Hand-over note, visit to a regional solar wholesaler

The wholesaler supplies installers who put small arrays on farm and house roofs. He wants a wall-hung combiner box: four solar strings in, one output to the inverter, with a fuse for each string, a main switch and surge protection. He expects to take 4,000 a year.

Electrical
- Each string gives up to 450 V DC on a cold morning and 9 A short-circuit current. His rules ask for a fuse in the positive lead only.
- The switch must break both poles under load. The surge protection must stay on the strings when the switch is off.
- Strings arrive on 4 mm plugs to IEC 62852. The output leaves on two 6 mm² solar cables, each 5.8 mm across. The earth wire gets an M6 lug. Everything enters from below.
- Fuses and worn surge protection are changed from the front without tools. Fingers must not reach live metal.
- Metal that can be touched: 0.1 ohm to earth at most.

Place
- Shaded outside wall, -20 to 40 °C, rain and dust, IP65.
- Wall space 260 mm wide and 360 mm high, fixings included, cables unplugged. It may stand out 125 mm with the key removed.
- One person lifts it on a ladder: 4 kg at most with its fixings.
- No wall screw may pass through the sealed space.

Door
- Locked with the 8 mm triangular key that electricians carry.
- Opens at least 105 degrees. When open, it should survive a 35 N shove at its free edge.

Cost and maker
It is a middle-priced product; he compares it with plain boxes, so cost counts. Our sheet-metal and panel-wiring shop will build it. There is money for small tools, but none for a large mould or a deep-drawing tool, and wires are dressed by hand.

The designer's answer:

**What the brief works out to**

- Current: 4 x 9 = 36 A at the output. A string fuse needs about 1.5 x 9 = 13.5 A, so 15 A.
- Heat: the devices and wires lose about 25 W at 60 A, so 25 x (36/60)² = 9 W here. The shut box has 0.21 m² of surface. At 6 W/m²K that is a rise of about 7 K, so no vents are needed.
- Door shove: 35 N acts 225 mm from the hinge pins. This becomes the hardest load on the sheet.

**1. Circuit: protection ahead of the switch**

Each positive lead enters the bottom of its fuse holder, and a comb joins the four tops. The negatives meet in a brass bar. Two links run to the breaker's upper terminals, and the surge protector is wired to those same terminals. It therefore stays on the strings when the breaker is off. The output cables go to the lower terminals.

**2. One device row, two connector rows**

All devices clip on one 35 mm rail: four fuse holders, a two-pole breaker and a two-pole protector. With an end stop at each side they take 164 mm. A second rail would make the box narrower, but the 79 mm holders would raise a 250 mm case with 38 mm of connectors to 367 mm, over the limit before any wiring gap.

Eight connectors in one row at 35 mm pitch would take 7 x 35 + 18.8 = 264 mm, also too wide. Two rows of four, 30 mm apart, leave room for both glands in a 230 mm case. The rear row is harder to reach, so the kit has a release spanner with an upright pair of prongs.

The first fuse carrier passes the frame by 1.9 mm. Below the devices, about 75 mm is left for hand-dressed leads.

One round hole cannot seal on two output cables, so their gland has a two-hole insert. The cables and 2 mm of rubber between them take 2 x 5.8 + 2 = 13.6 mm. An M20 gland's 12 mm mouth would miss that by 1.6 mm; the M25 gland's 15 mm leaves 1.4 mm.

**3. Depth shared between case and door**

From the back, the sheet, stud foot, spacer nut, plate and rail take 19 mm and the deepest devices 62 mm. Their faces end 1 mm in front of the 80 mm case. The door is an 18 mm deep pan, which makes room for the breaker handle and brings the box to 100 mm.

**4. A welded shell of thin sheet**

A moulded or drawn shell needs the large tool we cannot buy. The case is three folded pieces of 0.76 mm DC01: back with sides, top, and bottom. The door is a fourth. Shell and door hold about 0.25 m² of sheet, or 1.5 kg. Using 1.5 mm sheet would bring the whole product to about 4.7 kg.

Around the 191 x 211 mm opening the frame turns forward 15 mm and then outward 6.5 mm. This raises the sealing lip clear of water on the frame.

**5. Foam, cam and closing force**

The polyurethane bead is 6.7 mm high in a 4.24 mm gap: 37% squeeze. At 17 kPa over a 6.5 mm lip and 822 mm length it pushes back with 91 N.

One cam opposite the hinges holds this. By levers about the pins it carries 91 x 110/206 = 49 N. It is 2.66 mm S355, cranked so that it draws the door 0.4 mm past square, for play and give. A ground 15 degree lead-in lets it start while the door still stands proud. A dog in the die-cast lock ends the turn at 90 degrees.

**6. The hinge is also the door stop**

The pins lie inside the left edge, so nothing sticks out. The door leaf lands on the body leaf at 119 degrees, 8.8 mm from the pin. The shove gives 35 x 225/8.8 = 895 N, or about 450 N a hinge. A 100 mm angle on each body leaf spreads this along the lip, and a wing on each door leaf takes it to the door's corner. The thin sheet still limits it. Before release a separate stay must therefore be added, which catches the door between 105 and 119 degrees, before the leaves meet, and holds it there. Its fixing points and strength have to be worked out, and it takes some cost and wiring room.

**7. Copper and the negative block**

- The comb's strip is 9.2 x 1.52 mm and carries two strings at most: 18 A in 14 mm².
- Its feed tooth carries three strings: 27 A in 13.7 mm², or 2 A/mm². The links' blades carry 36 A in 18 mm², also 2 A/mm².
- The brass bar is 12.7 mm square and lies in a polycarbonate base under a snap-on cover. The link's bare ferrule stays 6.2 mm above the earthed plate.

**8. Earth and wall**

The installer's wire lands on an M6 stud near its gland and goes on to the protector's earth terminal, which is delivered unwired. Its lug is crimped on inside, because it does not pass the gland. A 4 mm² strap, 142 mm long, bonds the door: 0.0178 x 0.142/4 = 0.6 milliohm, plus its joints. Nut seats on the plate are masked from paint.

Four lugs carry the wall screws outside the case. Bonded seals shut the four rear holes.

**Making it at 4,000 a year**

- Case, door, plate, door leaves: laser-cut. Case and door are folded, TIG-welded, then powder coated. This asks for one bend radius and mitred corners.
- Body leaves (8,000) and wall lugs (16,000): small progressive dies.
- Hinge pins: cold-headed and knurled.
- Lock housing, spindle, key: zinc die casting, with draft.
- Cam and comb: laser-cut, bent, plated.
- Block base, block cover, spanner: small injection moulds, with even walls.
- Brass bar: sawn, drilled, tapped. Comb cover: sawn from an extruded profile and heat-staked.
- Gasket: moulded in foam and glued on.
- Labels: cut on a steel-rule die.

Bought: rail, rail devices, connectors, glands, terminals, wire, studs, seals and fasteners.

**Order of assembly**

1. Weld studs, body leaves, top and bottom to the body. Weld the door's corners, leaves and stud. Coat both.
2. Fit connectors and glands from below, with their nuts inside. Bolt the earth strap to the left wall.
3. On the bench, screw rail and block to the plate and clip on the devices.
4. Run the four spacer nuts onto the studs. Tilt the plate in, right edge first, because the rail overhangs its left edge. Tighten its four nuts.
5. Fit comb and wires. Close the block.
6. Fit gasket, labels and lock to the door. Hang it, press in the pins, bolt the strap to the door.
7. Test polarity, insulation and bonding. Pack the kit and the fitting instructions.

**Check against the brief**

| Target | Verdict |
|---|---|
| 450 V, 9 A a string | Met: devices rated 500 V, fuses 15 A, breaker 63 A |
| Both poles broken, surge protection stays on | Met by the circuit, once the installer has wired the protector's earth terminal |
| Plugs, cables, M6 lug, entry from below | Met: the two cables and the rubber between them take 13.6 mm of the output gland's 15 mm mouth |
| Changes without tools | Met, with the breaker off first |
| Fingers off live metal | To be tested with a probe |
| 0.1 ohm to earth | To be tested |
| -20 to 40 °C | To be tested: about 47 °C inside by estimate |
| IP65 | To be tested |
| 260 x 360 mm | Met: 230 x 321 mm with lugs and connectors |
| 125 mm deep | Met: 111 mm, from lug screws to lock head |
| 4 kg | Met: 3.23 kg with kit |
| Wall screws outside the sealed space | Met: the lugs' keyholes lie 18 mm beyond the case's edge |
| 8 mm triangular key | Met: the spindle's triangle is 8 mm from flat to rounded corner |
| Door opens 105 degrees | Met: 119 degrees without the stay, which must still allow 105 |
| 35 N shove | Missed: about 22 N before the sheet yields, an estimate to be tested |
| Middle price | Not costed: parts, labour and tools have to be added up before release, with the stay and the lugs' spacers |

**Weak spots**

The model still lacks the door's stay and the lugs' spacers.

- The open door must be held in wind until it has its stay.
- Foam squeeze may fall to about 27% at the ends of the tolerances. The IP65 test must include a box set to that squeeze.
- The lug screws' heads stand 2.6 mm proud towards the wall. The kit still needs spacers of that height to go behind the keyholes, or the wall screws will bend the lugs.
- The input side stays live in daylight, even with the breaker off. The fitting instructions, packed with every box, therefore tell whoever loosens a terminal to switch off first, then pull all the string plugs and check that the terminals are dead, because the inverter can hold its charge for minutes.

design.py (build123d, millimetres) builds the pieces and their assembly, and ends with product, the parts list, where each made piece names the folder of its shop programs. Its other words: bodies: what moves as one, the first standing still; joins: how the copies of a body hold; joints: a tree, each at 0 in the pose drawn; after: joints that move first; holds_by: the pair that keeps a setting, or hand, or load; loose: taken away before the rest moves; stops: copies that meet at the end of a range; order: each copy with the way it comes from, and how far; show: about six seconds of the product at work; stands: false if it is held, hung or bolted down; mounted: what a wall, door or bench holds; comes_out: pulls right out; beside: lies by the product; yearly: how many are made in a year; spec: the ratings, loads, sizes and flows of such a product; turn: leaves its place by turning; tools: tool points with their payload; harnesses: wires and cables with their ends, holds and runs, cut to length. Part 1 of 2:

FILE: design.py
from math import atan2, degrees, radians, tan

from build123d import *


# Case. Places count from the middle of the front frame: x right, y into the case, z up.
WIDTH, HEIGHT, DEPTH = 230, 250, 80
SHEET, BEND_R = 0.76, 0.8  # stock gauge for 0.8 sheet
CORNER = SHEET + BEND_R
FRAME, LIP_H, LIP_W = 19.5, 15, 6.5
WALL_HOLE, WALL_HOLES = 10, (140, 200)
FLOOR_Z = -HEIGHT / 2
PV_X = [-90 + 35 * i for i in range(4)]
PLUS_Y, MINUS_Y = 20, 50
PV_THREAD, PV_BODY, PV_NUT, PV_INSIDE, PV_OUTSIDE, SEAL_T = 12, 18.8, 16, 21, 38, 1
SEAL_FREE = 1.2  # flat seals are drawn free; their nuts squeeze them by a sixth
CASE_Z = HEIGHT / 2 + PV_OUTSIDE
GLAND_X, GLAND_Y = {25: 52, 12: 87}, 36  # by thread size
CABLE_D, CABLE_WEB, INSERT_L = 5.8, 2, 10  # output cables and the rubber between them in the gland's insert
PANEL_PLAY = 0.3

# Door, gasket and labels
DOOR_OPEN = 110
DOOR_Y, DOOR_GAP, DOOR_RETURN, SEAM = -20, 2, 7.5, 0.2
GASKET_W, GASKET_H, GASKET_R = 11, 6.7, 8
DRAW = 0.4  # the cam draws the door in past square, for the lock's play and the sheet's give
LABEL, LABEL_R, LABEL_AT, DISC_D, DISC_AT, FILM = (70, 50), 2, (0, -73), 13, (-70, -96), 0.2

# Hinges
HINGE_Z, HINGE_L, KNUCKLE, HINGE_PLAY = 50.5, 47, 11, 0.25
HINGE_BORE, CURL = 4.6, 285
BODY_LEAF_T, LEAF_LEG, WEB_X, WEB_L = 1.52, 13, 7.5, 100
DOOR_LEAF_T, DOOR_LEAF_L, NECK_Y = 1.9, 8.8, 3.5
PIN_D, PIN_L, PIN_POINT, PIN_HEAD, PIN_HEAD_H, PIN_DOME = 4.4, 49, 0.4, 7.5, 1.8, 1.2
KNURL_D, KNURL_L = 4.68, 6  # before the knurl raises its crests
PIN_X = -WIDTH / 2 + SHEET + DOOR_LEAF_T + HINGE_BORE / 2
PIN_Y = -LIP_H + SHEET + BODY_LEAF_T + HINGE_BORE / 2
DOOR_STOP = 90 + 2 * degrees(atan2(HINGE_BORE / 2, DOOR_LEAF_L))
DOOR_SHUT = DOOR_OPEN + degrees(atan2(DRAW, WIDTH / 2 - FRAME - PIN_X))

# Lock. Its z runs inward from the door's outer face; the cam points along its x.
LOCK_X, LOCK_THREAD, LOCK_FLATS, THREAD_L, PLAIN_D, LOCK_L = 65, 18, 16.5, 11, 16.2, 16
LOCK_HEAD, LOCK_HEAD_H, RECESS_D, RECESS_Z = 26, 4, 14, 4.5
SPINDLE_D, COLLAR_D, COLLAR_T, SQUARE, TRIANGLE_R, TRIANGLE_H = 10, 13.7, 2.5, 8, 6, 6
WAVE_D, WAVE_T, WAVE_FREE, WAVE_GAP = 18, 0.4, 1.3, 0.8  # the wave washer is drawn free and presses with 35 N
SPINDLE_DRILL, SPINDLE_TAP, GROOVE_D, GROOVE_L = 14, 11.5, 12.3, 2.2
BORE_D = 10.22  # tapered like the spindle, with 0.12 of play, so that the cam hardly cocks
COLLAR_Z, CAM_Z = RECESS_Z - COLLAR_T, LOCK_L + WAVE_GAP
KEY_BARREL, KEY_BOW = 12.5, (44, 3, 10)
CAM_T, CAM_W, CAM_TIP, CAM_REACH, CAM_KNEE, CAM_SLOPE = 2.66, 18, 16, 45, 12.5, 22
CAM_CRANK = -DOOR_Y + SHEET - CAM_Z - DRAW
BEVEL, BEVEL_W, BEVEL_SKEW = 15, 9.5, 55  # lead-in across the leading corner of the gripping face
BEVEL_HEEL = Pos(CAM_REACH, CAM_TIP / 2, CAM_CRANK) * Rot(0, 0, BEVEL_SKEW) * Pos(-BEVEL_W, 0)
LOCK_TURN, DOG_ANGLE, DOG_R, DOG_H = 90, 50, 6.7, 2.8  # stop dog

# Mounting plate, studs and rail
STUD_FOOT, STUD_FLANGE = 0.8, {6: 7.5, 8: 9}  # ISO 13918 PT
FLANGE_NUTS = {5: (8, 11.8, 5), 6: (10, 14.2, 6), 8: (13, 17.9, 8)}  # DIN 6923: across flats, flange, height
PLATE_T, PLATE_WIDE, PLATE_TALL, STUDS = 1.9, (179, 150), (110, 169), (141, 138)
SPARE_HOLE, SPARE_HOLES, SPARE_AT = 6, (141, 90), (14, -48)
PLATE_Y = DEPTH - SHEET - STUD_FOOT - FLANGE_NUTS[8][2] - PLATE_T  # nuts space it off the back
RAIL_W, RAIL_H, RAIL_TROUGH, RAIL_T, RAIL_R = 35, 7.5, 27, 1, 0.8  # EN 60715 TH35
RAIL_X, RAIL_Z, RAIL_SLOT, RAIL_PITCH, RAIL_RIGHT = -7.5, 16, (15, 5.3), 25, 87.5  # from its middle slot
RAIL_L = 183  # its left end, flush with the second end stop
RAIL_Y = PLATE_Y - RAIL_H
RAIL_SPAN = 4 * RAIL_PITCH + RAIL_SLOT[0] - RAIL_SLOT[1]  # the screws stand in the far ends of two slots and locate it
RAIL_SCREWS = [(RAIL_X + side * RAIL_SPAN / 2, RAIL_Z) for side in (-1, 1)]
DOOR_STUD, STRAP_STUD, EARTH_STUD = (-72, -80), (16, 70), (16, -86)  # the two on the side walls
RING_T, RING_L, RING_RISE = 0.8, 21, 3.5
RING_SEAT = 1.6  # a washer that clears the stud's weld flange and lies on the bare sheet

# Rail devices. Their y counts from the rail's front face, their z from its middle.
NOSE, FOOT, FOOT_RECESS, LIP_SLOT, CLAMP_Y = 45, 4, 35.3, 1.1, -26  # DIN 43880
HOLDER_W, HOLDER_H, HOLDER_SHOULDER, HOLDER_FACE, HOLDER_SCREW = 17.8, 79, 38, 54, 30.5
HOLDER_X = [-85 + HOLDER_W * i for i in range(4)]  # the first carrier passes the frame by 1.9
CARRIER_PIVOT, CARRIER_W, CARRIER_SWING, CARRIER_REACH, SOCKET = (0, -46, -18), 13.4, 50, 27, 15
FUSE_D, FUSE_L, FUSE_GRIP = 10.3, 38, 10  # IEC 60269-6
POLE, SHOULDER, FACE = 18, 44, 62
BREAKER_X, BREAKER_H, BREAKER_SCREW = -2, 78, 32
HANDLE_PIVOT, HANDLE_SWING, HANDLE_W, DRUM_R, PADDLE_T = (0, -59.5, -7.5), 70, 10.5, 6.5, 4
PROTECTOR_X, PROTECTOR_H, PROTECTOR_SCREW, BAY_Y = BREAKER_X + 2 * POLE, 90, 35, -20
KNIFE_W, KNIFE_L, KNIFE_T, KNIFE_PITCH, PINCH = 8, 10, 1.2, 30, 0.03  # the cartridges' blade contacts
WINDOW, WINDOW_Z, TAG, TAG_Z = (12, 5), 17.3, (POLE - 0.2, 5), -17.5
STOP_W, STOP_FACE, STOP_SCREWS = 9, 34, (16, 7.5)
STOP_X = [PROTECTOR_X + POLE + STOP_W / 2, HOLDER_X[0] - (HOLDER_W + STOP_W) / 2]
POLES = (-POLE / 2, POLE / 2)
HOLDER_TERMINALS = [(0, HOLDER_SCREW), (0, -HOLDER_SCREW)]
BREAKER_TERMINALS = [(x, z) for z in (BREAKER_SCREW, -BREAKER_SCREW) for x in POLES]
PROTECTOR_TERMINALS = [(x, PROTECTOR_SCREW) for x in POLES] + [(POLE / 2, -PROTECTOR_SCREW)]
WELL_D, WELL_DEPTH, HEAD_DEPTH = 6.8, 4.5, 3.2
BLADE_W, BLADE_T, BLADE_L = 4, 1.52, 12  # comb pins 4 x 1.5 at 17.8
FEED_W, FEED_T, MOUTH_W = 9, 2, 9.5  # 3.3 A/mm2 in the comb's feed tooth (45 A) and the links' blades (60 A)
SLEEVE, SLEEVE_Y, SLEEVE_L, LONG_SLEEVE_L = (9.5, 7.6), 5, 15, 22
COMB_W, COMB_RISE, COVER_L, COVER_LIP = 13, 1.9, 69, 1.1
COMB_L, COMB_PLAY, STAKE_D, STAKE_H = 3 * HOLDER_W + BLADE_W, 0.2, 4, 1

# Negative block. Its z rises from the plate.
BLOCK_AT, BLOCK_WALL, BLOCK_FLOOR, BLOCK_H, DRAFT = (37.5, -57.5), 1.8, 2.5, 22, 0.6
BAR, BAR_L, WAY_Z = 12.7, 42, 9.5
BAR_Z, RIB_T, RIB_PITCH = 5, 1.1, 8.6  # the bar lies on ribs, which keep the link's bare ferrule 6 from the earthed plate
WAY_PITCH, TUBE_X = 8.5, 15.5
LINK_TUBE_X = 14.5  # the link's ferrule, DIN 46228-4 16 x 18, stops here with its collar; its 6.2 barrel reaches past the screw
STRING_WAYS = [n * WAY_PITCH for n in (2, 1, -1, -2)]
WAYS = [(y, 4.5, 4) for y in STRING_WAYS] + [(0, 6.5, 6)]  # place, bore, clamp screw
SET_SCREW_L, PRESSED = 8, {4: 2, 6: 4.6}  # height of the ferrule under each clamp screw
SET_SCREW_Z = {screw: WAY_Z - bore / 2 + PRESSED[screw] + SET_SCREW_L for _, bore, screw in WAYS}
POCKET = (BAR + 0.3, BAR_L + 0.6)
BLOCK = (POCKET[0] + 2 * BLOCK_WALL, POCKET[1] + 2 * BLOCK_WALL)
COVER = [size + 0.4 + 2 * BLOCK_WALL for size in BLOCK]
EARS = [(14.5, 15.5), (14.5, -15.5)]
EAR_T, EAR_HOLE = 4, 3.4
BLOCK_SCREWS = [(BLOCK_AT[0] + x, BLOCK_AT[1] + y) for x, y in EARS]
SKIRT_Z, BARB_Z, BARB_L, BARB_H, BARB_SLOPE, SNAP_PLAY = 15, 18.5, 6, 0.45, 30, 0.25

# Loose kit
KIT_AT, KIT_PITCH, KIT_SCREW_L = (-185, -345, 0), 23, 16
KIT_NUT_Y = 48  # under each nut lies the seal that goes between lug and case to shut a wall hole
KIT_RING, KIT_BEAD, KIT_LIP = (14, 17.5, 1.5), (12, 1.8), (6.2, 1.3)  # its steel ring; bore and height of its rubber
WALL_LUG_T, LUG_CORNER = 1.9, 2.5
LUG_SINK = 10.7  # seat of the countersunk head, on the wall's side
LUG_OUTLINE = [(0, -15), (42, -15), (70, -8.5), (70, 8.5), (42, 15), (0, 15)]
LUG_HOLE, KEYHOLE, LUG_SLOT = (12, 8.5), (55, 10), (61, 8)  # place, width
SPANNER_W, SPANNER_T, SPANNER_WEB, PRONG_L, PRONG_W, PRONG_PITCH = 27, 5, 2.6, 10.5, 3, 17
PRONG_H, PRONG_RAMP, PRONG_ANGLE = 13, 4, 20
JAW_R, JAW_Y, SOCKET_Y, BOSS_Y = 17, 91, 48.5, 18.5

UP = (Align.CENTER, Align.CENTER, Align.MIN)
DOWN = (Align.CENTER, Align.CENTER, Align.MAX)
FROM_LEFT = (Align.MIN, Align.CENTER)
CUT = Mode.SUBTRACT
FORWARD, INWARD = Rot(90, 0, 0), Rot(-90, 0, 0)
# Middle line of frame, neck and lip: inset from the wall, y
RIM = [(SHEET / 2, SHEET / 2), (FRAME - SHEET / 2, SHEET / 2),
       (FRAME - SHEET / 2, SHEET / 2 - LIP_H), (FRAME - LIP_W, SHEET / 2 - LIP_H)]


def grid(across, up):
    return [(i * across / 2, k * up / 2) for k in (1, -1) for i in (-1, 1)]


def bent_strip(corners, thickness, radius):
    """Section of bent sheet, from the corners of its middle line."""
    with BuildSketch() as section:
        with BuildLine():
            FilletPolyline(*corners, radius=radius + thickness / 2)
        trace(line_width=thickness)
    return section.sketch


def outline(*corners):
    with BuildSketch() as shape:
        with BuildLine():
            Polyline(*corners, close=True)
        make_face()
    return shape.sketch


def sector(inner, outer, start, angle):
    with BuildSketch() as shape:
        with BuildLine():
            arc = CenterArc((0, 0), outer, start, angle)
            Polyline(arc @ 1, (0, 0), arc @ 0)
        make_face()
        Circle(inner, mode=CUT)
    return shape.sketch


def key_triangle(play):
    with BuildSketch() as shape:
        RegularPolygon(TRIANGLE_R + 2 * play, 3)
        fillet(shape.vertices(), 1 + play)
    return shape.sketch


# ---------------------------------------------------------------- case and door

def make_body():
    # Back and sides in one sheet; the mitred corner seams lack their ground beads
    half = [(WIDTH / 2 - inset, y) for inset, y in [(SHEET / 2, DEPTH - SHEET / 2)] + RIM]
    knee = FRAME - CORNER
    mitre = [(WIDTH / 2 - a, HEIGHT / 2 - b) for a, b in [(CORNER, 0), (CORNER, CORNER), (knee, knee)]]
    with BuildPart() as body:
        with BuildSketch():
            add(bent_strip([(-x, y) for x, y in half[::-1]] + half, SHEET, BEND_R))
        extrude(amount=HEIGHT / 2, both=True)
        with BuildSketch(Plane.XZ.offset(-CORNER)):
            add(outline(*mitre, *[(-x, z) for x, z in mitre[::-1]]))
            mirror(about=Plane.XZ)
        extrude(amount=LIP_H + CORNER, mode=CUT)
        with BuildSketch(Plane.XZ.offset(-DEPTH)):
            with GridLocations(*WALL_HOLES, 2, 2):
                Circle(WALL_HOLE / 2)
        extrude(amount=SHEET, mode=CUT)
    return body.part


def make_top_panel():
    knee = FRAME - CORNER
    mitre = [(0, 0), (CORNER, 0), (CORNER, CORNER), (knee, knee), (FRAME, knee), (FRAME, FRAME), (0, FRAME)]
    with BuildPart() as panel:
        with BuildSketch(Plane.YZ):
            add(bent_strip([(y, -inset) for inset, y in [(SHEET / 2, DEPTH - SHEET)] + RIM], SHEET, BEND_R))
        extrude(amount=WIDTH / 2 - SHEET, both=True)
        fillet(panel.edges().filter_by(Axis.Z).group_by(Axis.Y)[-1], BEND_R)
        with BuildSketch(Plane.XZ.offset(-CORNER)):
            add(outline(*[(WIDTH / 2 - a, -b) for a, b in mitre]))
            mirror(about=Plane.YZ)
        extrude(amount=LIP_H + CORNER, mode=CUT)
    return panel.part


def make_bottom_panel():
    with BuildPart() as panel:
        add(make_top_panel(), rotation=(0, 180, 0))
        with BuildSketch():
            with Locations(*[(x, y) for x in PV_X for y in (PLUS_Y, MINUS_Y)]):
                Circle((PV_THREAD + PANEL_PLAY) / 2)
            for thread, x in GLAND_X.items():  # gland holes M25 and M12, EN 62444
                with Locations((x, GLAND_Y)):
                    Circle((thread + PANEL_PLAY) / 2)
        extrude(amount=SHEET, mode=CUT)
    return panel.part


def make_door():
    """A pan, drawn shut, with returned edges on all sides but the hinges'."""
    x, z = (WIDTH - SHEET) / 2, (HEIGHT - SHEET) / 2
    front, back, turn = DOOR_Y + SHEET / 2, -DOOR_GAP - SHEET / 2, DOOR_RETURN - SHEET / 2
    with BuildPart() as door:
        with BuildSketch():
            add(bent_strip([(-x, -DOOR_GAP), (-x, front), (x, front), (x, back), (x - turn, back)], SHEET, BEND_R))
        extrude(amount=HEIGHT / 2 - CORNER, both=True)
        with BuildSketch(Plane.YZ):
            add(bent_strip([(back, turn - z), (back, -z), (front, -z), (front, z), (back, z), (back, z - turn)], SHEET, BEND_R))
        extrude(amount=WIDTH / 2 - CORNER, both=True)
        with BuildSketch(Plane.XZ.offset(DOOR_GAP + CORNER)):  # corner seams as folded, before welding
            with GridLocations(2 * x, 0, 2, 1):
                Rectangle(SHEET, HEIGHT)
            with GridLocations(0, 2 * z, 1, 2):
                Rectangle(WIDTH - 2 * (SHEET + SEAM), SHEET)
        extrude(amount=-DOOR_Y - DOOR_GAP - 2 * CORNER)
        with BuildSketch(Plane.XZ.offset(DOOR_GAP)):
            with Locations((WIDTH / 2, HEIGHT / 2)):
                Rectangle(4 * DOOR_RETURN, 1.5 * SEAM, rotation=45)
            mirror(about=Plane.XZ)
            Rectangle(WIDTH - 2 * CORNER, HEIGHT - 2 * CORNER, mode=Mode.INTERSECT)
        extrude(amount=SHEET, mode=CUT)
        slit = DOOR_RETURN + SEAM - CORNER  # the last bend is slit under the returns and welded
        with Locations(*[(WIDTH / 2, DOOR_Y, end * (HEIGHT / 2 - CORNER - slit / 2)) for end in (1, -1)]):
            Box(CORNER, CORNER, slit, align=(Align.MAX, Align.MIN, Align.CENTER))
            Box(2 * (SHEET + SEAM), 2 * (SHEET + SEAM), slit, mode=CUT)
            with Locations((-SHEET, SHEET)):
                Box(BEND_R, BEND_R, slit, align=(Align.MAX, Align.MIN, Align.CENTER), mode=CUT)
        with BuildSketch(Plane.XZ.offset(-DOOR_Y)):
            with Locations((LOCK_X, 0)):
                Circle((LOCK_THREAD + PANEL_PLAY) / 2)
                Rectangle(LOCK_FLATS + PANEL_PLAY, LOCK_HEAD, mode=Mode.INTERSECT)
        extrude(amount=-SHEET, mode=CUT)
    return door.part


def make_gasket():
    """A soft foam bead, drawn free; the lip squeezes it by a good third, with 17 kPa and about 90 N."""
    # Moulded and glued on instead of foamed in place
    inset = 2 * FRAME - LIP_W - CORNER  # the crest runs along the middle of the lip's flat
    with BuildSketch() as track:
        RectangleRounded(WIDTH - inset, HEIGHT - inset, GASKET_R)
    with BuildPart() as gasket:
        with BuildSketch(Plane.XZ):
            with Locations(((WIDTH - inset) / 2, 0)):
                SlotOverall(2 * GASKET_H, GASKET_W, rotation=90)
            split(bisect_by=Plane.XZ, keep=Keep.BOTTOM)
        sweep(path=track.wire())
    return gasket.part


def make_body_leaf():
    """Two curled knuckles on a long angle, which lies behind the lip and on the neck and stops the door."""
    bore, middle = HINGE_BORE / 2, (HINGE_BORE + BODY_LEAF_T) / 2
    leg = -WIDTH / 2 + FRAME - SHEET - BODY_LEAF_T / 2 - PIN_X
    with BuildPart() as leaf:
        with BuildSketch():
            add(sector(bore, bore + BODY_LEAF_T, 270 - CURL, CURL))
            with Locations((0, -middle)):
                Rectangle(WEB_X, BODY_LEAF_T, align=FROM_LEFT)
        extrude(amount=HINGE_L / 2, both=True)
        Box(2 * WEB_X, 4 * middle, HINGE_L - 2 * KNUCKLE, mode=CUT)
        with BuildSketch():
            add(bent_strip([(WEB_X, -middle), (leg, -middle), (leg, LEAF_LEG - middle)], BODY_LEAF_T, bore))
        extrude(amount=WEB_L / 2, both=True)
    return leaf.part


def make_door_leaf():
    """The upper knuckle. Its tail meets the body leaf; a wing on the flange leads that load into the door's corner."""
    bore, half, notch = HINGE_BORE / 2, HINGE_L / 2 - KNUCKLE - HINGE_PLAY, HINGE_L / 2 + 2 * HINGE_PLAY
    front, back = DOOR_Y + CORNER - PIN_Y, -DOOR_GAP - CORNER - PIN_Y
    step, end = HEIGHT / 2 - DOOR_RETURN - SHEET - HINGE_Z, HEIGHT / 2 - SHEET - HINGE_Z
    with BuildPart() as leaf:
        with BuildSketch():
            add(sector(bore, bore + DOOR_LEAF_T, 180, CURL))
        extrude(amount=half, both=True)
        with BuildSketch(Plane.YZ.offset(-bore)):
            add(outline((0, -half), (DOOR_LEAF_L, -half), (DOOR_LEAF_L, step), (back, step), (back, end), (front, end),
                        (front, notch), (NECK_Y, notch), (NECK_Y, half), (0, half)))
        extrude(amount=-DOOR_LEAF_T)
    return leaf.part


def make_lower_door_leaf():
    return mirror(make_door_leaf(), Plane.XY)


def make_hinge_pin():
    with BuildPart() as pin:
        Cylinder(PIN_HEAD / 2, PIN_HEAD_H, align=UP)
        fillet(pin.edges().sort_by(Axis.Z)[-1], PIN_DOME)
        Cylinder(PIN_D / 2, PIN_L, align=DOWN)
        chamfer(pin.edges().sort_by(Axis.Z)[0], PIN_POINT)
        Cylinder(KNURL_D / 2, KNURL_L, align=DOWN)
    return pin.part


def make_rating_label():
    with BuildPart() as label:
        with BuildSketch():
            RectangleRounded(*LABEL, LABEL_R)
        extrude(amount=FILM)
    return label.part


def make_earth_label():
    with BuildPart() as label:
        Cylinder(DISC_D / 2, FILM, align=UP)
    return label.part


# ---------------------------------------------------------------- lock

def make_lock_housing():
    """The thread is parted along the middle of its two flats."""
    with BuildPart() as housing:
        with BuildSketch(Plane.XY.offset(-SEAL_T)):
            Trapezoid(LOCK_FLATS, LOCK_HEAD, 90 - DRAFT, rotation=90, align=(Align.CENTER, Align.MIN))
            mirror(about=Plane.YZ)
            Circle(LOCK_THREAD / 2, mode=Mode.INTERSECT)
        extrude(amount=SEAL_T + THREAD_L)
        with BuildSketch(Plane.XY.offset(THREAD_L)):  # the plain end passes the nut
            Circle(PLAIN_D / 2)
        extrude(amount=LOCK_L - THREAD_L, taper=1.5)
        with BuildSketch(Plane.XY.offset(-SEAL_T)):
            Circle(LOCK_HEAD / 2)
        extrude(amount=-LOCK_HEAD_H, taper=2)
        fillet(housing.edges().sort_by(Axis.Z)[0], 2.5)
        with BuildSketch(Plane.XY.offset(RECESS_Z)):
            Circle(RECESS_D / 2)
        extrude(amount=-(RECESS_Z + SEAL_T + LOCK_HEAD_H), taper=-2, mode=CUT)
        with BuildSketch(Plane.XY.offset(LOCK_L - GROOVE_L)):
            Circle(BORE_D / 2)
        extrude(amount=-LOCK_L, taper=-1, mode=CUT)
        with Locations((0, 0, LOCK_L)):
            CounterSinkHole(GROOVE_D / 2, GROOVE_D / 2 + 0.4, GROOVE_L, 60)  # seat and lead-in of the O-ring
        with BuildSketch(Plane.XY.offset(RECESS_Z)):  # track of the stop dog
            add(sector(1, DOG_R + 0.2, -(LOCK_TURN + DOG_ANGLE) / 2, LOCK_TURN + DOG_ANGLE))
        extrude(amount=DOG_H + 0.15, taper=2, mode=CUT)
    return housing.part


def make_lock_spindle(tapped=True):
    with BuildPart() as spindle:
        with BuildSketch(Plane.XY.offset(COLLAR_Z)):
            add(key_triangle(0))
        extrude(amount=-TRIANGLE_H, taper=1.5)
        with BuildSketch(Plane.XY.offset(COLLAR_Z)):
            Circle(COLLAR_D / 2)
        extrude(amount=COLLAR_T, taper=2)
        with BuildSketch(Plane.XY.offset(CAM_Z)):
            Circle(SPINDLE_D / 2)
        extrude(amount=COLLAR_Z - CAM_Z, taper=-1)
        with BuildSketch(Plane.XY.offset(RECESS_Z)):
            add(sector(1, DOG_R, -(LOCK_TURN + DOG_ANGLE) / 2, DOG_ANGLE))
        extrude(amount=DOG_H, taper=2)
        with BuildSketch(Plane.XY.offset(CAM_Z)):
            RectangleRounded(SQUARE - 0.1, SQUARE - 0.1, 1.6)
        extrude(amount=CAM_T - 0.2, taper=1)
        if tapped:
            with Locations(spindle.faces().sort_by(Axis.Z)[-1]):
                Cylinder(2.5, SPINDLE_TAP, align=DOWN, mode=CUT)
                Cylinder(2.1, SPINDLE_DRILL, align=DOWN, mode=CUT)
    return spindle.part


def make_cam():
    low, high = CAM_T / 2, CAM_T / 2 + CAM_CRANK
    knee = CAM_KNEE + CAM_CRANK / tan(radians(CAM_SLOPE))
    with BuildPart() as cam:
        with BuildSketch(Plane.XZ):
            add(bent_strip([(-CAM_W / 2, low), (CAM_KNEE, low), (knee, high), (CAM_REACH, high)], CAM_T, 1.5 * CAM_T))
        extrude(amount=CAM_W / 2, both=True)
        with BuildSketch() as plan:
            add(outline((0, 0), (CAM_REACH, 0), (CAM_REACH, CAM_TIP / 2), (knee + 2, CAM_W / 2), (0, CAM_W / 2)))
            mirror(about=Plane.XZ)
            fillet(plan.vertices().group_by(Axis.X)[-1], 2)
            Circle(CAM_W / 2)
            RectangleRounded(SQUARE + 0.1, SQUARE + 0.1, 1, mode=CUT)
        extrude(amount=CAM_CRANK + CAM_T, mode=Mode.INTERSECT)
        with Locations(BEVEL_HEEL * Rot(0, -BEVEL, 0)):
            Box(CAM_W, 2 * CAM_W, CAM_T, align=(Align.MIN, Align.CENTER, Align.MAX), mode=CUT)
    return cam.part


def make_key():
    with BuildPart() as key:
        with BuildSketch(Plane.XY.offset(-KEY_BARREL)):
            RectangleRounded(*KEY_BOW[:2], 1.2)
        extrude(amount=-KEY_BOW[2], taper=1.5)
        fillet(key.edges().group_by(Axis.Z)[0], 0.8)
        with BuildSketch(Plane.XY.offset(-KEY_BARREL)):
            Circle(RECESS_D / 2)
        extrude(amount=KEY_BARREL, taper=1)
        with BuildSketch():
            add(key_triangle(0.15))
        extrude(amount=2.5 - KEY_BARREL, taper=1.8, mode=CUT)
    return key.part


# ---------------------------------------------------------------- plate, rail and conductors

def make_mounting_plate():
    with BuildPart() as plate:
        for size, corner in (PLATE_WIDE, 5), (PLATE_TALL, 3.5):
            with BuildSketch() as field:
                Rectangle(*size)
                chamfer(field.vertices(), corner)
            extrude(amount=PLATE_T)
        with BuildSketch():
            for x, y in grid(*STUDS):
                SlotCenterPoint((x, 1.1 * y), (x, y), 9)
            with Locations(*grid(*SPARE_HOLES), SPARE_AT):
                Circle(SPARE_HOLE / 2)
            with Locations(*RAIL_SCREWS):  # for M5
                Circle(5.5 / 2)
            with Locations(*BLOCK_SCREWS):
                Circle(EAR_HOLE / 2)
        extrude(amount=PLATE_T, mode=CUT)
    return plate.part


def make_rail():
    side, lip = (RAIL_TROUGH - RAIL_T) / 2, RAIL_H - RAIL_T / 2
    half = [(side, RAIL_T / 2), (side, lip), (RAIL_W / 2, lip)]
    with BuildPart() as rail:
        with BuildSketch(Plane.YZ.offset(RAIL_RIGHT - RAIL_L / 2)):
            add(bent_strip([(-y, z) for y, z in half[::-1]] + half, RAIL_T, RAIL_R))
        extrude(amount=RAIL_L / 2, both=True)
        corners = rail.edges().filter_by(Axis.Z).group_by(Axis.Y)
        fillet(corners[0] + corners[-1], 3)
        with BuildSketch():
            with GridLocations(RAIL_PITCH, 0, RAIL_L // RAIL_PITCH + 2, 1):
                SlotOverall(*RAIL_SLOT)
        extrude(amount=RAIL_T, mode=CUT)
    return rail.part


def comb_section(play):
    level = COMB_RISE + BLADE_T / 2
    corners = [(-COMB_W - play, level), (-BLADE_T / 2, level), (-BLADE_T / 2, -BLADE_L)]
    return bent_strip(corners, BLADE_T + 2 * play, BLADE_T - play)


def make_comb_busbar():
    # Copper strip with four pins bent down into the fuse holders; the third is the wide feed tooth
    with BuildPart() as comb:
        with BuildSketch(Plane.YZ):
            add(comb_section(0))
        extrude(amount=COMB_L / 2, both=True)
        with GridLocations(HOLDER_W, 0, 3, 1):
            Box(HOLDER_W - BLADE_W, 5 * BLADE_T, 2 * BLADE_L, mode=CUT)
        with BuildSketch(Plane.YZ.offset(HOLDER_W / 2)):
            add(comb_section(0))
        extrude(amount=FEED_W / 2, both=True)
    return comb.part


def make_comb_cover(staked=True):
    with BuildPart() as cover:
        with BuildSketch(Plane.YZ):
            with Locations((COVER_LIP, 0)):
                RectangleRounded(COVER_LIP + COMB_W + COMB_RISE, 2 * COMB_RISE + BLADE_T, 0.6, align=(Align.MAX, Align.MIN))
            add(comb_section(COMB_PLAY), mode=CUT)
        extrude(amount=COVER_L / 2, both=True)
        if staked:  # a lug, pushed up hot at each end of the strip, keeps the cover over the live copper
            with Locations(*[(end * (COMB_L + STAKE_D) / 2, STAKE_D - COMB_W) for end in (1, -1)]):
                Cylinder(STAKE_D / 2, STAKE_H, align=UP, mode=CUT)
                with Locations((0, 0, COMB_RISE - COMB_PLAY)):
                    Cylinder(STAKE_D / 2, STAKE_H, align=UP)
    return cover.part


def make_negative_bar():
    with BuildPart() as bar:
        with Locations((0, 0, BAR_Z)):
            Box(BAR, BAR_L, BAR, align=UP)
        for y, bore, screw in WAYS:
            with Locations((0, y, WAY_Z)):
                Cylinder(bore / 2, BAR, rotation=(0, 90, 0), mode=CUT)
                Cylinder(screw / 2, BAR, align=UP, mode=CUT)
    return bar.part


def block_pocket():
    with BuildPart() as pocket:
        with BuildSketch(Plane.XY.offset(BLOCK_FLOOR)):
            Rectangle(*POCKET)
        extrude(amount=BLOCK_H, taper=-DRAFT)
        with BuildSketch(Plane.XY.offset(BLOCK_FLOOR)):  # ribs under the bar
            with GridLocations(RIB_PITCH, 0, 2, 1):
                Rectangle(RIB_T, BLOCK[1])
        extrude(amount=BAR_Z - BLOCK_FLOOR, taper=DRAFT, mode=CUT)
    return pocket.part


def make_block_base():
    with BuildPart() as base:
        with BuildSketch():
            RectangleRounded(*BLOCK, 1)
        extrude(amount=BLOCK_H, taper=DRAFT)
        fillet(base.edges().group_by(Axis.Z)[-1], 0.5)
        with BuildSketch():
            for x, y in EARS:
                SlotCenterPoint((BLOCK[0] / 2, y), (x, y), 8)
        extrude(amount=EAR_T, taper=1)
        with Locations(*EARS):
            Cylinder(EAR_HOLE / 2, EAR_T, align=UP, mode=CUT)
        for mouth, tubes, outside, ways, bore in (-TUBE_X, STRING_WAYS + [0], 10.4, STRING_WAYS, 6), (LINK_TUBE_X, [0], 10, [0], 7.8):
            for y in tubes:
                with BuildSketch(Plane((mouth, y, WAY_Z), z_dir=(-mouth, 0, 0))):
                    Circle(outside / 2)
                extrude(amount=abs(mouth) - BAR / 2, taper=-1)
            for y in ways:
                with BuildSketch(Plane((mouth, y, WAY_Z), z_dir=(-mouth, 0, 0))):
                    Circle(bore / 2)
                extrude(amount=abs(mouth) - BAR / 2, taper=DRAFT, mode=CUT)
        with BuildSketch(Plane((-TUBE_X, 0, WAY_Z), z_dir=(1, 0, 0))):  # the middle tube is blind
            Circle(3)
        extrude(amount=TUBE_X - BLOCK[0] / 2, taper=DRAFT, mode=CUT)
        with BuildSketch(Plane.XZ):  # barbs that slope both ways, so that fingers pull the cover off
            with Locations((BLOCK[0] / 2, BARB_Z)):
                Trapezoid(3.6, 2 * BARB_H, BARB_SLOPE, rotation=-90)
            mirror(about=Plane.YZ)
        extrude(amount=BARB_L / 2, both=True)
        add(block_pocket(), mode=CUT)
    return base.part


def cover_hollow():
    with BuildPart() as hollow:
        with BuildSketch(Plane.XY.offset(SKIRT_Z)):
            RectangleRounded(BLOCK[0] + 0.2, BLOCK[1] + 0.2, 1)
        extrude(amount=BLOCK_H - SKIRT_Z, taper=DRAFT)
        fillet(hollow.edges().group_by(Axis.Z)[-1], 0.5)
    return hollow.part


def cover_windows(length):
    with BuildPart() as windows:
        with Locations((0, 0, BARB_Z)):
            Box(length, BARB_L + 0.6, 2.2)
    return windows.part


def make_block_cover():
    with BuildPart() as cover:
        with BuildSketch(Plane.XY.offset(SKIRT_Z)):
            RectangleRounded(*COVER, 2.5)
        extrude(amount=BLOCK_H + BLOCK_WALL - SKIRT_Z, taper=1)
        fillet(cover.edges().group_by(Axis.Z)[-1], 1.8)
        add(cover_hollow(), mode=CUT)
        add(cover_windows(2 * COVER[0]), mode=CUT)  # for the barbs
        with BuildSketch(Plane.XY.offset(BLOCK_H)):  # ribs keep the bar down
            with GridLocations(RIB_PITCH, 3 * WAY_PITCH, 2, 2):
                Rectangle(RIB_T, 8)
        extrude(amount=BAR_Z + BAR + SNAP_PLAY - BLOCK_H, taper=DRAFT)
    return cover.part


# ---------------------------------------------------------------- loose kit

def make_wall_lug():
    with BuildPart() as lug:
        with BuildSketch() as plan:
            add(outline(*LUG_OUTLINE))
            fillet(plan.vertices(), LUG_CORNER)
            for x, width in LUG_HOLE, KEYHOLE:
                with Locations((x, 0)):
                    Circle(width / 2, mode=CUT)
            SlotCenterPoint(((KEYHOLE[0] + LUG_SLOT[0]) / 2, 0), (LUG_SLOT[0], 0), LUG_SLOT[1], mode=CUT)
        extrude(amount=WALL_LUG_T)
        with Locations(Pos(LUG_HOLE[0], 0) * Rot(180, 0, 0)):
            CounterSinkHole(LUG_HOLE[1] / 2, LUG_SINK / 2, counter_sink_angle=90)
    return lug.part


def prongs(length):
    """A pair whose inner faces ramp a connector's two hooks 1 inward."""
    inner, outer = (PRONG_PITCH - PRONG_W) / 2, (PRONG_PITCH + PRONG_W) / 2
    mouth = inner + PRONG_RAMP * tan(radians(PRONG_ANGLE))
    with BuildSketch() as pair:
        add(outline((inner, 0), (outer, 0), (outer - 0.3, length), (mouth, length), (inner + 0.1, length - PRONG_RAMP)))
        fillet(pair.vertices().group_by(Axis.Y)[-1], 0.6)
        mirror(about=Plane.YZ)
    return pair.sketch


def make_spanner():
    """The jaw fits the connectors' nuts; the prongs release their latches, the upright pair in the rear row."""
    with BuildSketch() as blank:
        with Locations((0, PRONG_L)):
            Rectangle(SPANNER_W, JAW_Y - PRONG_L, align=(Align.CENTER, Align.MIN))
        with Locations((0, JAW_Y)):
            Circle(JAW_R)
        fillet(blank.vertices().group_by(Axis.Y)[1], 25)
    with BuildSketch() as openings:
        with Locations((0, SOCKET_Y)):
            Circle(8.75)
            Rectangle(11, SPANNER_W, mode=Mode.INTERSECT)
            Circle(7.25)
        with Locations((0, JAW_Y)):
            RegularPolygon(PV_NUT / 2 + 0.15, 6, major_radius=False, rotation=30)
            Rectangle(9, SPANNER_W, align=(Align.CENTER, Align.MIN))
    field = offset(blank.sketch, -1.6) - [offset(face, 2.5) for face in openings.faces()]
    with BuildPart() as spanner:
        extrude(blank.sketch, amount=SPANNER_T / 2, taper=1)
        extrude(openings.sketch, amount=SPANNER_T / 2, mode=CUT)
        with BuildSketch(Plane.XY.offset(SPANNER_WEB / 2)):
            add(field)
            with Locations((0, BOSS_Y)):
                Circle(4.5, mode=CUT)
                Circle(2)
        extrude(amount=SPANNER_T, mode=CUT)
        with BuildSketch():
            with Locations((0, BOSS_Y)):
                add(prongs(BOSS_Y), rotation=180)
        extrude(amount=SPANNER_T / 2)
        mirror(about=Plane.XY)
        with BuildSketch(Plane.XZ.offset(-BOSS_Y)):
            add(prongs(SPANNER_T / 2 + PRONG_H))
        upright = extrude(amount=SPANNER_T, both=True, mode=Mode.PRIVATE)
        with BuildSketch(Pos(0, BOSS_Y)):
            Rectangle(SPANNER_W, SPANNER_T)
        add(upright & extrude(amount=2 * PRONG_H, taper=1, mode=Mode.PRIVATE))
    return spanner.part


# ---------------------------------------------------------------- bought rail devices, outsides only

def din_foot(width):
    # Recess and fixed hook for the TH35 rail of EN 60715
    edge = FOOT_RECESS / 2
    with BuildPart() as foot:
        with BuildSketch(Plane.YZ):
            add(outline((0, -edge), (FOOT, -edge), (FOOT, edge), (3, edge - 1.6), (LIP_SLOT + 0.2, edge - 1.6), (LIP_SLOT, edge), (0, edge)))
        extrude(amount=width / 2, both=True)
    return foot.part


def make_rail_latch(height):
    """Sprung catch that wedges behind the rail's lower lip; its tail shows under the device."""
    tip, tail = 1.7 - RAIL_W / 2, -height / 2 - 2.5
    with BuildPart() as latch:
        with BuildSketch(Plane.YZ):
            add(outline((RAIL_T, tail), (3.4, tail), (3.4, tip - 1.8), (1.8, tip), (1.3, tip), (RAIL_T, -FOOT_RECESS / 2)))
        extrude(amount=5.5, both=True)
        fillet(latch.edges().filter_by(Axis.Y).group_by(Axis.Z)[0], 1)
    return latch.part


def modular_case(width, height, shoulder, face, terminals, latches):
    """Stepped case of DIN 43880 with its foot, screw wells and terminal mouths."""
    half = [(FOOT, height / 2), (-shoulder, height / 2), (-shoulder, NOSE / 2), (-face, NOSE / 2)]
    with BuildPart() as case:
        with BuildSketch(Plane.YZ) as side:
            add(outline(*half, *[(y, -z) for y, z in half[::-1]]))
            fillet(side.vertices().group_by(Axis.X)[0], 0.8)
        extrude(amount=width / 2, both=True)
        add(din_foot(width), mode=CUT)
        with Locations(*[(x, 0) for x in latches]):
            add(make_rail_latch(height), mode=CUT)
        for x, z in terminals:
            with Locations(Pos(x, -shoulder, z) * FORWARD):
                CounterBoreHole(2, WELL_D / 2, WELL_DEPTH, shoulder + CLAMP_Y)
            with Locations((x, CLAMP_Y, height / 2 if z > 0 else -height / 2)):
                Box(MOUTH_W, 8, 6, mode=CUT)
                with Locations((0, (FEED_T - BLADE_T) / 2)):
                    Box(MOUTH_W, BLADE_T + FEED_T if z > 0 else 6.5, 2 * BLADE_L + 1, mode=CUT)
    return case.part


def make_fuse_holder():
    _, pivot_y, pivot_z = CARRIER_PIVOT
    roof, cheek = pivot_z + CARRIER_REACH, 3.2 - HOLDER_FACE
    with BuildPart() as holder:
        add(modular_case(HOLDER_W - 0.2, HOLDER_H, HOLDER_SHOULDER, HOLDER_FACE, HOLDER_TERMINALS, [0]))
        with BuildSketch(Plane.YZ):
            add(outline((-HOLDER_FACE, roof), (cheek, roof), (cheek, pivot_z), (pivot_y, -NOSE / 2), (-HOLDER_FACE, -NOSE / 2)))
        extrude(amount=HOLDER_W / 2, both=True, mode=CUT)
        with BuildSketch(Plane.YZ):  # room for the carrier
            add(outline((cheek, roof), (-4, roof), (-4, -25), (-16, -34), (-20, -34), (-31, -21.5), (cheek, -21.5)))
        extrude(amount=CARRIER_W / 2 + 0.2, both=True, mode=CUT)
        with Locations(CARRIER_PIVOT):
            Cylinder(1.55, HOLDER_W, rotation=(0, 90, 0), mode=CUT)
    return holder.part


# The fuse's seat, from the carrier's pivot: it lies level when the carrier is open
FUSE_SEAT = Rot(-CARRIER_SWING, 0, 0) * Pos(0, FUSE_L - FUSE_GRIP, CARRIER_REACH - SOCKET / 2) * FORWARD


def make_fuse_carrier():
    front = HOLDER_FACE + CARRIER_PIVOT[1]
    with BuildPart() as carrier:
        with BuildSketch(Plane.YZ) as flap:
            with Locations((-front, -NOSE / 2 - CARRIER_PIVOT[2])):
                Rectangle(3, 29, align=Align.MIN)
            fillet(flap.vertices(), 0.8)
        extrude(amount=HOLDER_W / 2 - 0.3, both=True)
        with BuildSketch(Plane.XZ.offset(front)):  # label pocket
            with Locations((0, 14)):
                Rectangle(14, 17.5)
        extrude(amount=-0.8, taper=35, mode=CUT)
        with Locations((0, -front, 22)):  # nail groove
            Box(14, 4, 1.5, mode=CUT)
        with BuildSketch(Plane.YZ):  # web, socket and pivot
            add(outline((-5.5, -2), (2, -2), (16, 0), (9, 8), (-5.5, 14)))
        extrude(amount=CARRIER_W / 2, both=True)
        with Locations(FUSE_SEAT * Pos(0, 0, -1.5)):
            Box(CARRIER_W, SOCKET, FUSE_L - FUSE_GRIP + 1.5, align=UP)
        with Locations(FUSE_SEAT):
            Cylinder(FUSE_D / 2 + 0.1, FUSE_L, align=UP, mode=CUT)
        Cylinder(1.5, HOLDER_W - 0.6, rotation=(0, 90, 0))
    return carrier.part


def make_fuse():
    with BuildPart() as fuse:
        Cylinder(FUSE_D / 2 - 0.2, FUSE_L, align=UP)
        with Locations((0, 0, 0), (0, 0, FUSE_L - 10)):
            Cylinder(FUSE_D / 2, 10, align=UP)
    return fuse.part


def make_breaker():
    with BuildPart() as breaker:
        add(modular_case(2 * POLE, BREAKER_H, SHOULDER, FACE, BREAKER_TERMINALS, POLES))
        with BuildSketch(Plane.XZ.offset(SHOULDER)):  # rims round the screws
            with Locations(*BREAKER_TERMINALS):
                Circle(5)
        extrude(amount=0.8, taper=35)
        with Locations(*[Pos(x, -SHOULDER, z) * FORWARD for x, z in BREAKER_TERMINALS]):
            Hole(WELL_D / 2, 1)
        with BuildSketch(Plane.XZ.offset(SHOULDER)):  # pads beside the nose
            with GridLocations(POLE, NOSE + 4, 2, 2):
                Rectangle(6, 4)
        extrude(amount=3)
        with BuildSketch(Plane.XZ.offset(SHOULDER - 0.4)):  # seams of the four shells
            with GridLocations(POLE / 2, (BREAKER_H + NOSE) / 2, 3, 2):
                Rectangle(0.3, (BREAKER_H - NOSE) / 2)
        extrude(amount=1.2, mode=CUT)
        with BuildSketch(*[Plane.YZ.offset(x) for x in POLES]):  # the slots' ends stop the handle
            with Locations(HANDLE_PIVOT[1:]):
                Circle(DRUM_R + 0.1)
                for angle in -HANDLE_SWING / 2, HANDLE_SWING / 2:
                    Rectangle(2 * DRUM_R, PADDLE_T, rotation=180 + angle, align=FROM_LEFT)
        slots = extrude(amount=HANDLE_W / 2 + 0.2, both=True, mode=Mode.PRIVATE)
        with Locations(*[Pos(x, 0, 0) * Pos(HANDLE_PIVOT) for x in POLES]):
            Box(HANDLE_W + 3.5, 9.6, 2 * DRUM_R + 2)
        add(slots, mode=CUT)
    return breaker.part


def make_breaker_handle():
    """Two drums and their tie bar, about the pivot, pointing to the front."""
    with BuildPart() as handle:
        with BuildSketch(Plane.YZ):
            with Locations((-13, 0)):
                RectangleRounded(6.5, 6, 1.2)
        extrude(amount=15.75, both=True)
        with Locations((-5.5, -16, -2), (5.5, -16, -2)):
            Box(4.2, 3, 3, mode=CUT)
        with BuildSketch(*[Plane.YZ.offset(x) for x in POLES]):
            Circle(DRUM_R)
            Rectangle(12, PADDLE_T, align=(Align.MAX, Align.CENTER))
        extrude(amount=HANDLE_W / 2, both=True)
    return handle.part


def make_protector_base():
    with BuildPart() as base:
        add(modular_case(2 * POLE, PROTECTOR_H, SHOULDER, FACE, PROTECTOR_TERMINALS, POLES[1:]))
        with Locations((0, BAY_Y, 0)):  # bay of the cartridges
            Box(2 * POLE, FACE, NOSE, align=(Align.CENTER, Align.MAX, Align.CENTER), mode=CUT)
        with Locations(*[(x, BAY_Y, z) for x, z in grid(POLE, KNIFE_PITCH)]):
            Box(KNIFE_W, 2 * KNIFE_L, KNIFE_T - PINCH, mode=CUT)
        ends = base.edges().filter_by(Axis.X).group_by(Axis.Y)[0].sort_by(Axis.Z)
        chamfer([ends[0], ends[-1]], 3.2)
        with BuildSketch(Plane.XZ.offset(SHOULDER)):  # keyhole recesses round the screws
            for x, z in PROTECTOR_TERMINALS:
                with Locations((x, z)):
                    Circle(5.2)
                    Rectangle(10, 7, rotation=90 if z > 0 else -90, align=FROM_LEFT)
        extrude(amount=-0.8, taper=35, mode=CUT)
        with Locations((0, -SHOULDER, PROTECTOR_H / 2)):  # creepage slot between the poles
            Box(1.5, SHOULDER, 5, mode=CUT)
    return base.part


def make_inlay(size):
    # The status flag with its window, and the marker tag, lie in the cartridge as plain plates
    with BuildPart() as inlay:
        with BuildSketch(Plane.XZ.offset(FACE)):
            Rectangle(*size)
        extrude(amount=-1)
    return inlay.part


def make_cartridge():
    with BuildPart() as cartridge:
        with BuildSketch(Plane.XZ.offset(-BAY_Y)):
            Rectangle(TAG[0], NOSE)
        extrude(amount=FACE + BAY_Y)
        fillet(cartridge.edges().filter_by(Axis.X).group_by(Axis.Y)[0], 1.5)
        with Locations((0, BAY_Y, KNIFE_PITCH / 2), (0, BAY_Y, -KNIFE_PITCH / 2)):
            Box(KNIFE_W, 2 * KNIFE_L, KNIFE_T)
        for size, z in (WINDOW, WINDOW_Z), (TAG, TAG_Z), ((POLE, 0.3), 13.3):
            with Locations((0, 0, z)):
                add(make_inlay(size), mode=CUT)
    return cartridge.part


def make_end_stop():
    steps = [(-STOP_FACE, 3), (-27, 3), (-27, -2), (-30, -2), (-30, -4), (-25, -4), (-25, -7), (-28, -7), (-28, -9), (-23, -12), (-16, -21)]
    with BuildPart() as stop:
        with BuildSketch(Plane.YZ):
            add(outline((FOOT, NOSE / 2), (-STOP_FACE, NOSE / 2), *steps, (-10, -NOSE / 2), (FOOT, -NOSE / 2)))
        extrude(amount=STOP_W / 2, both=True)
        add(din_foot(STOP_W) & Rot(0, 180, 0) * din_foot(STOP_W), mode=CUT)
        with Locations(*[Pos(0, -STOP_FACE, z) * FORWARD for z in STOP_SCREWS]):
            CounterBoreHole(1.5, 2.9, WELL_DEPTH, STOP_FACE)
    return stop.part


def make_pin_terminal(length, width, thickness):
    """Crimped blade in its sleeve; two lie back to back in one clamp."""
    # Copper blade and plastic sleeve are one solid
    with BuildPart() as terminal:
        with BuildSketch():
            with Locations((0, SLEEVE_Y)):
                RectangleRounded(*SLEEVE, 3)
        extrude(amount=length)
        for side in -1, 1:  # crimp dents
            with BuildSketch(Plane((0, SLEEVE_Y + side * SLEEVE[1] / 2, length - 10), z_dir=(0, -side, 0))):
                Rectangle(4.5, 4.5)
            extrude(amount=0.8, taper=40, mode=CUT)
        with BuildSketch(Plane.YZ):
            add(outline((0, 0), (0, -BLADE_L), (thickness, -BLADE_L), (thickness, -2.5), (3.5, 0)))
        extrude(amount=width / 2, both=True)
    return terminal.part


# ---------------------------------------------------------------- bought connectors, glands and fasteners

def pv_stem():
    """Flange and M12 stem of a panel connector; z = 0 is the panel's outer face."""
    with BuildPart() as stem:
        with Locations((0, 0, -SEAL_T)):
            Cylinder(PV_BODY / 2, 1.5, align=DOWN)
            Cylinder(PV_THREAD / 2, SEAL_T + PV_INSIDE, align=UP)
    return stem.part


def make_plus_connector():
    # PV male, IEC 62852: sleeve 12, mouth 9.7 x 5, bore 8.1 x 23, pin 4
    end = -PV_OUTSIDE
    with BuildPart() as plug:
        for top, length in (-2.5, 23), (end + 7, 7):
            with BuildSketch(Plane.XY.offset(top)):
                Circle(PV_BODY / 2)
                Rectangle(PV_BODY, 9, mode=Mode.INTERSECT)
            extrude(amount=-length)
        chamfer(plug.edges().filter_by(GeomType.CIRCLE).filter_by_position(Axis.Z, end + 1, -3), 1.2)
        with Locations(*[(x, y, z) for x, y in grid(13.4, 9) for z in (-9, -19)]):  # pockets between the ribs
            Box(2.8, 6, 9, mode=CUT)
        with Locations((0, 0, end)):
            Cylinder(6, -end - SEAL_T, align=UP)
            with GridLocations(12.7, 0, 2, 1):  # windows for the latches, and the flats behind them
                Box(1.9, 5, 7, align=UP, mode=CUT)
                with Locations((0, 0, 7)):
                    Box(2.3, 9, 5.5, align=UP, mode=CUT)
            Cylinder(9.7 / 2, 5, align=UP, mode=CUT)
            Cylinder(8.1 / 2, 23, align=UP, mode=CUT)
        with Locations((0, 0, end + 23)):
            Cylinder(2, 9.5, align=DOWN)
        with BuildSketch(Plane.YZ):  # grip pad
            add(outline((0, -2.5), (8, -2.5), (7, -7), (7, -10.5), (4, -14), (0, -14)))
            mirror(about=Plane.YZ)
        extrude(amount=4.7, both=True)
        add(pv_stem())
    return plug.part

def make_minus_connector():
    # PV female, IEC 62852: barrel 8 x 22.5, step 9.2 x 4.5, two latch arms
    shoulder = -12
    with BuildPart() as socket:
        add(pv_stem())
        with Locations((0, 0, shoulder)):
            Cylinder(PV_BODY / 2, -shoulder - SEAL_T, align=UP)
            Cylinder(9.2 / 2, 4.5, align=DOWN)
            Cylinder(4, 22.5, align=DOWN)
            Cylinder(2.05, 22.5, align=DOWN, mode=CUT)
        with BuildSketch(Plane.XZ):
            with Locations((6.3, shoulder)):  # 16 over the barbs, which catch by 0.7
                add(outline((0, 0), (0.9, 0), (0.9, -7.2), (1.7, -7.2), (0.7, -12), (0, -12)))
            mirror(about=Plane.YZ)
        extrude(amount=2, both=True)
    return socket.part


def make_connector_nut():
    with BuildPart() as nut:
        Cylinder(PV_NUT / 2 - 0.1, PV_INSIDE - SHEET, align=UP)
        fillet(nut.edges().sort_by(Axis.Z)[-1], 1.5)
        Hole(PV_THREAD / 2)
        add(make_nut(PV_THREAD, PV_NUT, 12))
    return nut.part


def make_gland(thread, flats, length, cables=1):
    """Ribbed dome cap on its body; a membrane shuts it until the cable goes in."""
    # Cap, rubber insert and body are one solid
    with BuildPart() as gland:
        with Locations((0, 0, -3)):
            Cylinder(flats / 2 - 0.5, length - 3, align=DOWN)
        fillet(gland.edges().sort_by(Axis.Z)[0], flats / 5)
        with BuildSketch(Plane.XY.offset(-3)):
            RegularPolygon(flats / 2, 6, major_radius=False)
            Circle(0.56 * flats, mode=Mode.INTERSECT)
            with PolarLocations(flats / 2, 6, start_angle=30):
                with GridLocations(0, 1.3, 1, flats // 3):
                    Rectangle(0.5, 0.6, mode=CUT)
        extrude(amount=3 + flats / 4 - length)
        with Locations((0, 0, -SEAL_T)):
            Cylinder(flats / 2, 1.2, align=DOWN)
        with Locations((0, 0, 8)):
            Cylinder(thread / 2, 12, align=DOWN)
            Cylinder(0.32 * thread, 5 + length - INSERT_L * (cables - 1), align=DOWN, mode=CUT)
            with GridLocations(CABLE_D + CABLE_WEB, 0, cables, 1):
                Cylinder(CABLE_D / 2, 5 + length, align=DOWN, mode=CUT)
        with Locations((0, 0, -length)):
            Cylinder(0.3 * thread, 2, align=UP, mode=CUT)
    return gland.part


def make_washer(bore, outside, thickness):
    with BuildPart() as washer:
        Cylinder(outside / 2, thickness, align=UP)
        Hole(bore / 2)
    return washer.part


def make_seal(bore, outside):
    return Pos(0, 0, -(SEAL_T + SEAL_FREE) / 2) * make_washer(bore, outside, SEAL_FREE)


def make_wave_washer():
    rim, bow = WAVE_D / 2 + 0.2, (WAVE_FREE - WAVE_T) / 2
    with BuildPart() as washer:
        with BuildSketch(Plane.XZ):
            with BuildLine():
                ThreePointArc((-rim, bow), (0, -bow), (rim, bow))
            trace(line_width=WAVE_T)
        extrude(amount=WAVE_D, both=True)
        Cylinder(WAVE_D / 2, WAVE_D, mode=Mode.INTERSECT)
        Hole((SPINDLE_D + 0.5) / 2)
    return washer.part


def make_kit_seal():
    """Rubber of a bonded thread seal: the lip fills the screw's groove, the bead shuts on the case, squeezed a sixth."""
    with BuildPart() as seal:
        for bore, height in KIT_BEAD, KIT_LIP:
            add(make_washer(bore, KIT_RING[0], height))
    return seal.part


def make_o_ring():
    with BuildPart() as ring:
        Torus(SPINDLE_D / 2 + 0.75, 0.75)
    return ring.part


def hexagon(flats, height):
    with BuildPart() as prism:
        Cylinder(0.58 * flats, height, align=UP)
        chamfer(prism.edges().sort_by(Axis.Z)[-1], 0.07 * flats)
        with BuildSketch():
            RegularPolygon(flats / 2, 6, major_radius=False)
        extrude(amount=height, mode=Mode.INTERSECT)
    return prism.part


def make_nut(thread, flats, height):
    with BuildPart() as nut:
        add(hexagon(flats, height))
        Hole(thread / 2)
    return nut.part


def make_flange_nut(thread, teeth=0):
    # All are serrated; the teeth are drawn only where they lie open
    flats, flange, height = FLANGE_NUTS[thread]
    with BuildPart() as nut:
        Cylinder(flange / 2, 2, align=UP)
        chamfer(nut.edges().sort_by(Axis.Z)[-1], 1)
        add(hexagon(flats, height), rotation=(0, 0, 30))
        Hole(thread / 2)
        if teeth:
            with PolarLocations(flange / 2 - 1, teeth):
                Box(3.6, 0.7, 0.6, rotation=(0, 0, 35), mode=CUT)
    return nut.part


def make_weld_stud(thread, length):
    with BuildPart() as stud:
        Cylinder(thread / 2, STUD_FOOT + length, align=UP)
        chamfer(stud.edges().sort_by(Axis.Z)[-1], 0.7)
        Cylinder(STUD_FLANGE[thread] / 2, STUD_FOOT, align=UP)
    return stud.part


def cross_recess(across):
    with BuildPart() as cross:
        with BuildSketch(Plane.XZ, Plane.YZ):
            add(outline((-across / 2, 0), (-across / 8, -0.4 * across), (across / 8, -0.4 * across), (across / 2, 0)))
        extrude(amount=across / 9, both=True)
    return cross.part


def make_pan_screw(thread, length, head, height):
    with BuildPart() as screw:
        Cylinder(head / 2, height, align=UP)
        fillet(screw.edges().sort_by(Axis.Z)[-1], height / 2)
        Cylinder(thread / 2, length, align=DOWN)
        with Locations((0, 0, height)):
            add(cross_recess(0.62 * head), mode=CUT)
    return screw.part


def make_cam_screw():
    with BuildPart() as screw:
        Cylinder(5.9, 1.2, align=UP)
        add(hexagon(8, 5.4))
        Cylinder(2.5, 10, align=DOWN)
        with Locations((0, 0, 5.4)):
            add(cross_recess(5), mode=CUT)
    return screw.part


def make_kit_screw():
    with BuildPart() as screw:
        Cylinder(7.25, 4, align=DOWN)
        chamfer(screw.edges().sort_by(Axis.Z)[0], 3.25)
        Cylinder(4, KIT_SCREW_L, align=DOWN)
        chamfer(screw.edges().sort_by(Axis.Z)[0], 0.7)
        add(cross_recess(8), mode=CUT)
    return screw.part


def make_set_screw(thread):
    with BuildPart() as screw:
        Cylinder(thread / 2, SET_SCREW_L, align=DOWN)
        chamfer(screw.edges().sort_by(Axis.Z)[0], 0.5)
        with BuildSketch():
            RegularPolygon(thread / 4, 6, major_radius=False)
        extrude(amount=-3, mode=CUT)
    return screw.part


def make_ring_terminal():
    with BuildPart() as ring:
        with BuildSketch():
            Circle(6)
            Rectangle(8, 4, align=FROM_LEFT)
            Circle(3.2, mode=CUT)  # lug M6
        extrude(amount=RING_T)
        with BuildSketch(Plane.YZ.offset(7.5)):
            with Locations((0, RING_RISE)):
                Circle(2.9)
        extrude(amount=7)
    return ring.part


def make_ring_sleeve():
    with BuildPart() as sleeve:
        with Locations(Pos(RING_L, 0, RING_RISE) * Rot(0, 90, 0)):
            Cylinder(3.4, RING_L - 8, align=DOWN)
            Cylinder(3.9, 6, align=DOWN)
        add(make_ring_terminal(), mode=CUT)
    return sleeve.part


# ---------------------------------------------------------------- places

CASE = Pos(0, 0, CASE_Z)
HINGE = CASE * Pos(PIN_X, PIN_Y)
SWUNG = HINGE * Rot(0, 0, -DOOR_OPEN)
DOOR = SWUNG * Pos(-PIN_X, -PIN_Y)
LOCK = DOOR * Pos(LOCK_X, DOOR_Y) * INWARD * Rot(0, 0, -90)
FLOOR = CASE * Pos(0, 0, FLOOR_Z)


def on_door(x, z):
    return DOOR * Pos(x, DOOR_Y + SHEET, z) * INWARD


def on_plate(x, z, lift=0):
    return CASE * Pos(x, PLATE_Y - lift, z) * FORWARD


def behind_plate(x, z):
    return on_plate(x, z, -PLATE_T) * Rot(180, 0, 0)


def on_rail(x):
    return CASE * Pos(x, RAIL_Y, RAIL_Z)


def in_wells(device, shoulder, terminals):
    return [device * Pos(x, HEAD_DEPTH - shoulder, z) * FORWARD for x, z in terminals]


def in_kit(x, y, z):
    return Pos(KIT_AT) * Pos(x, y, z)
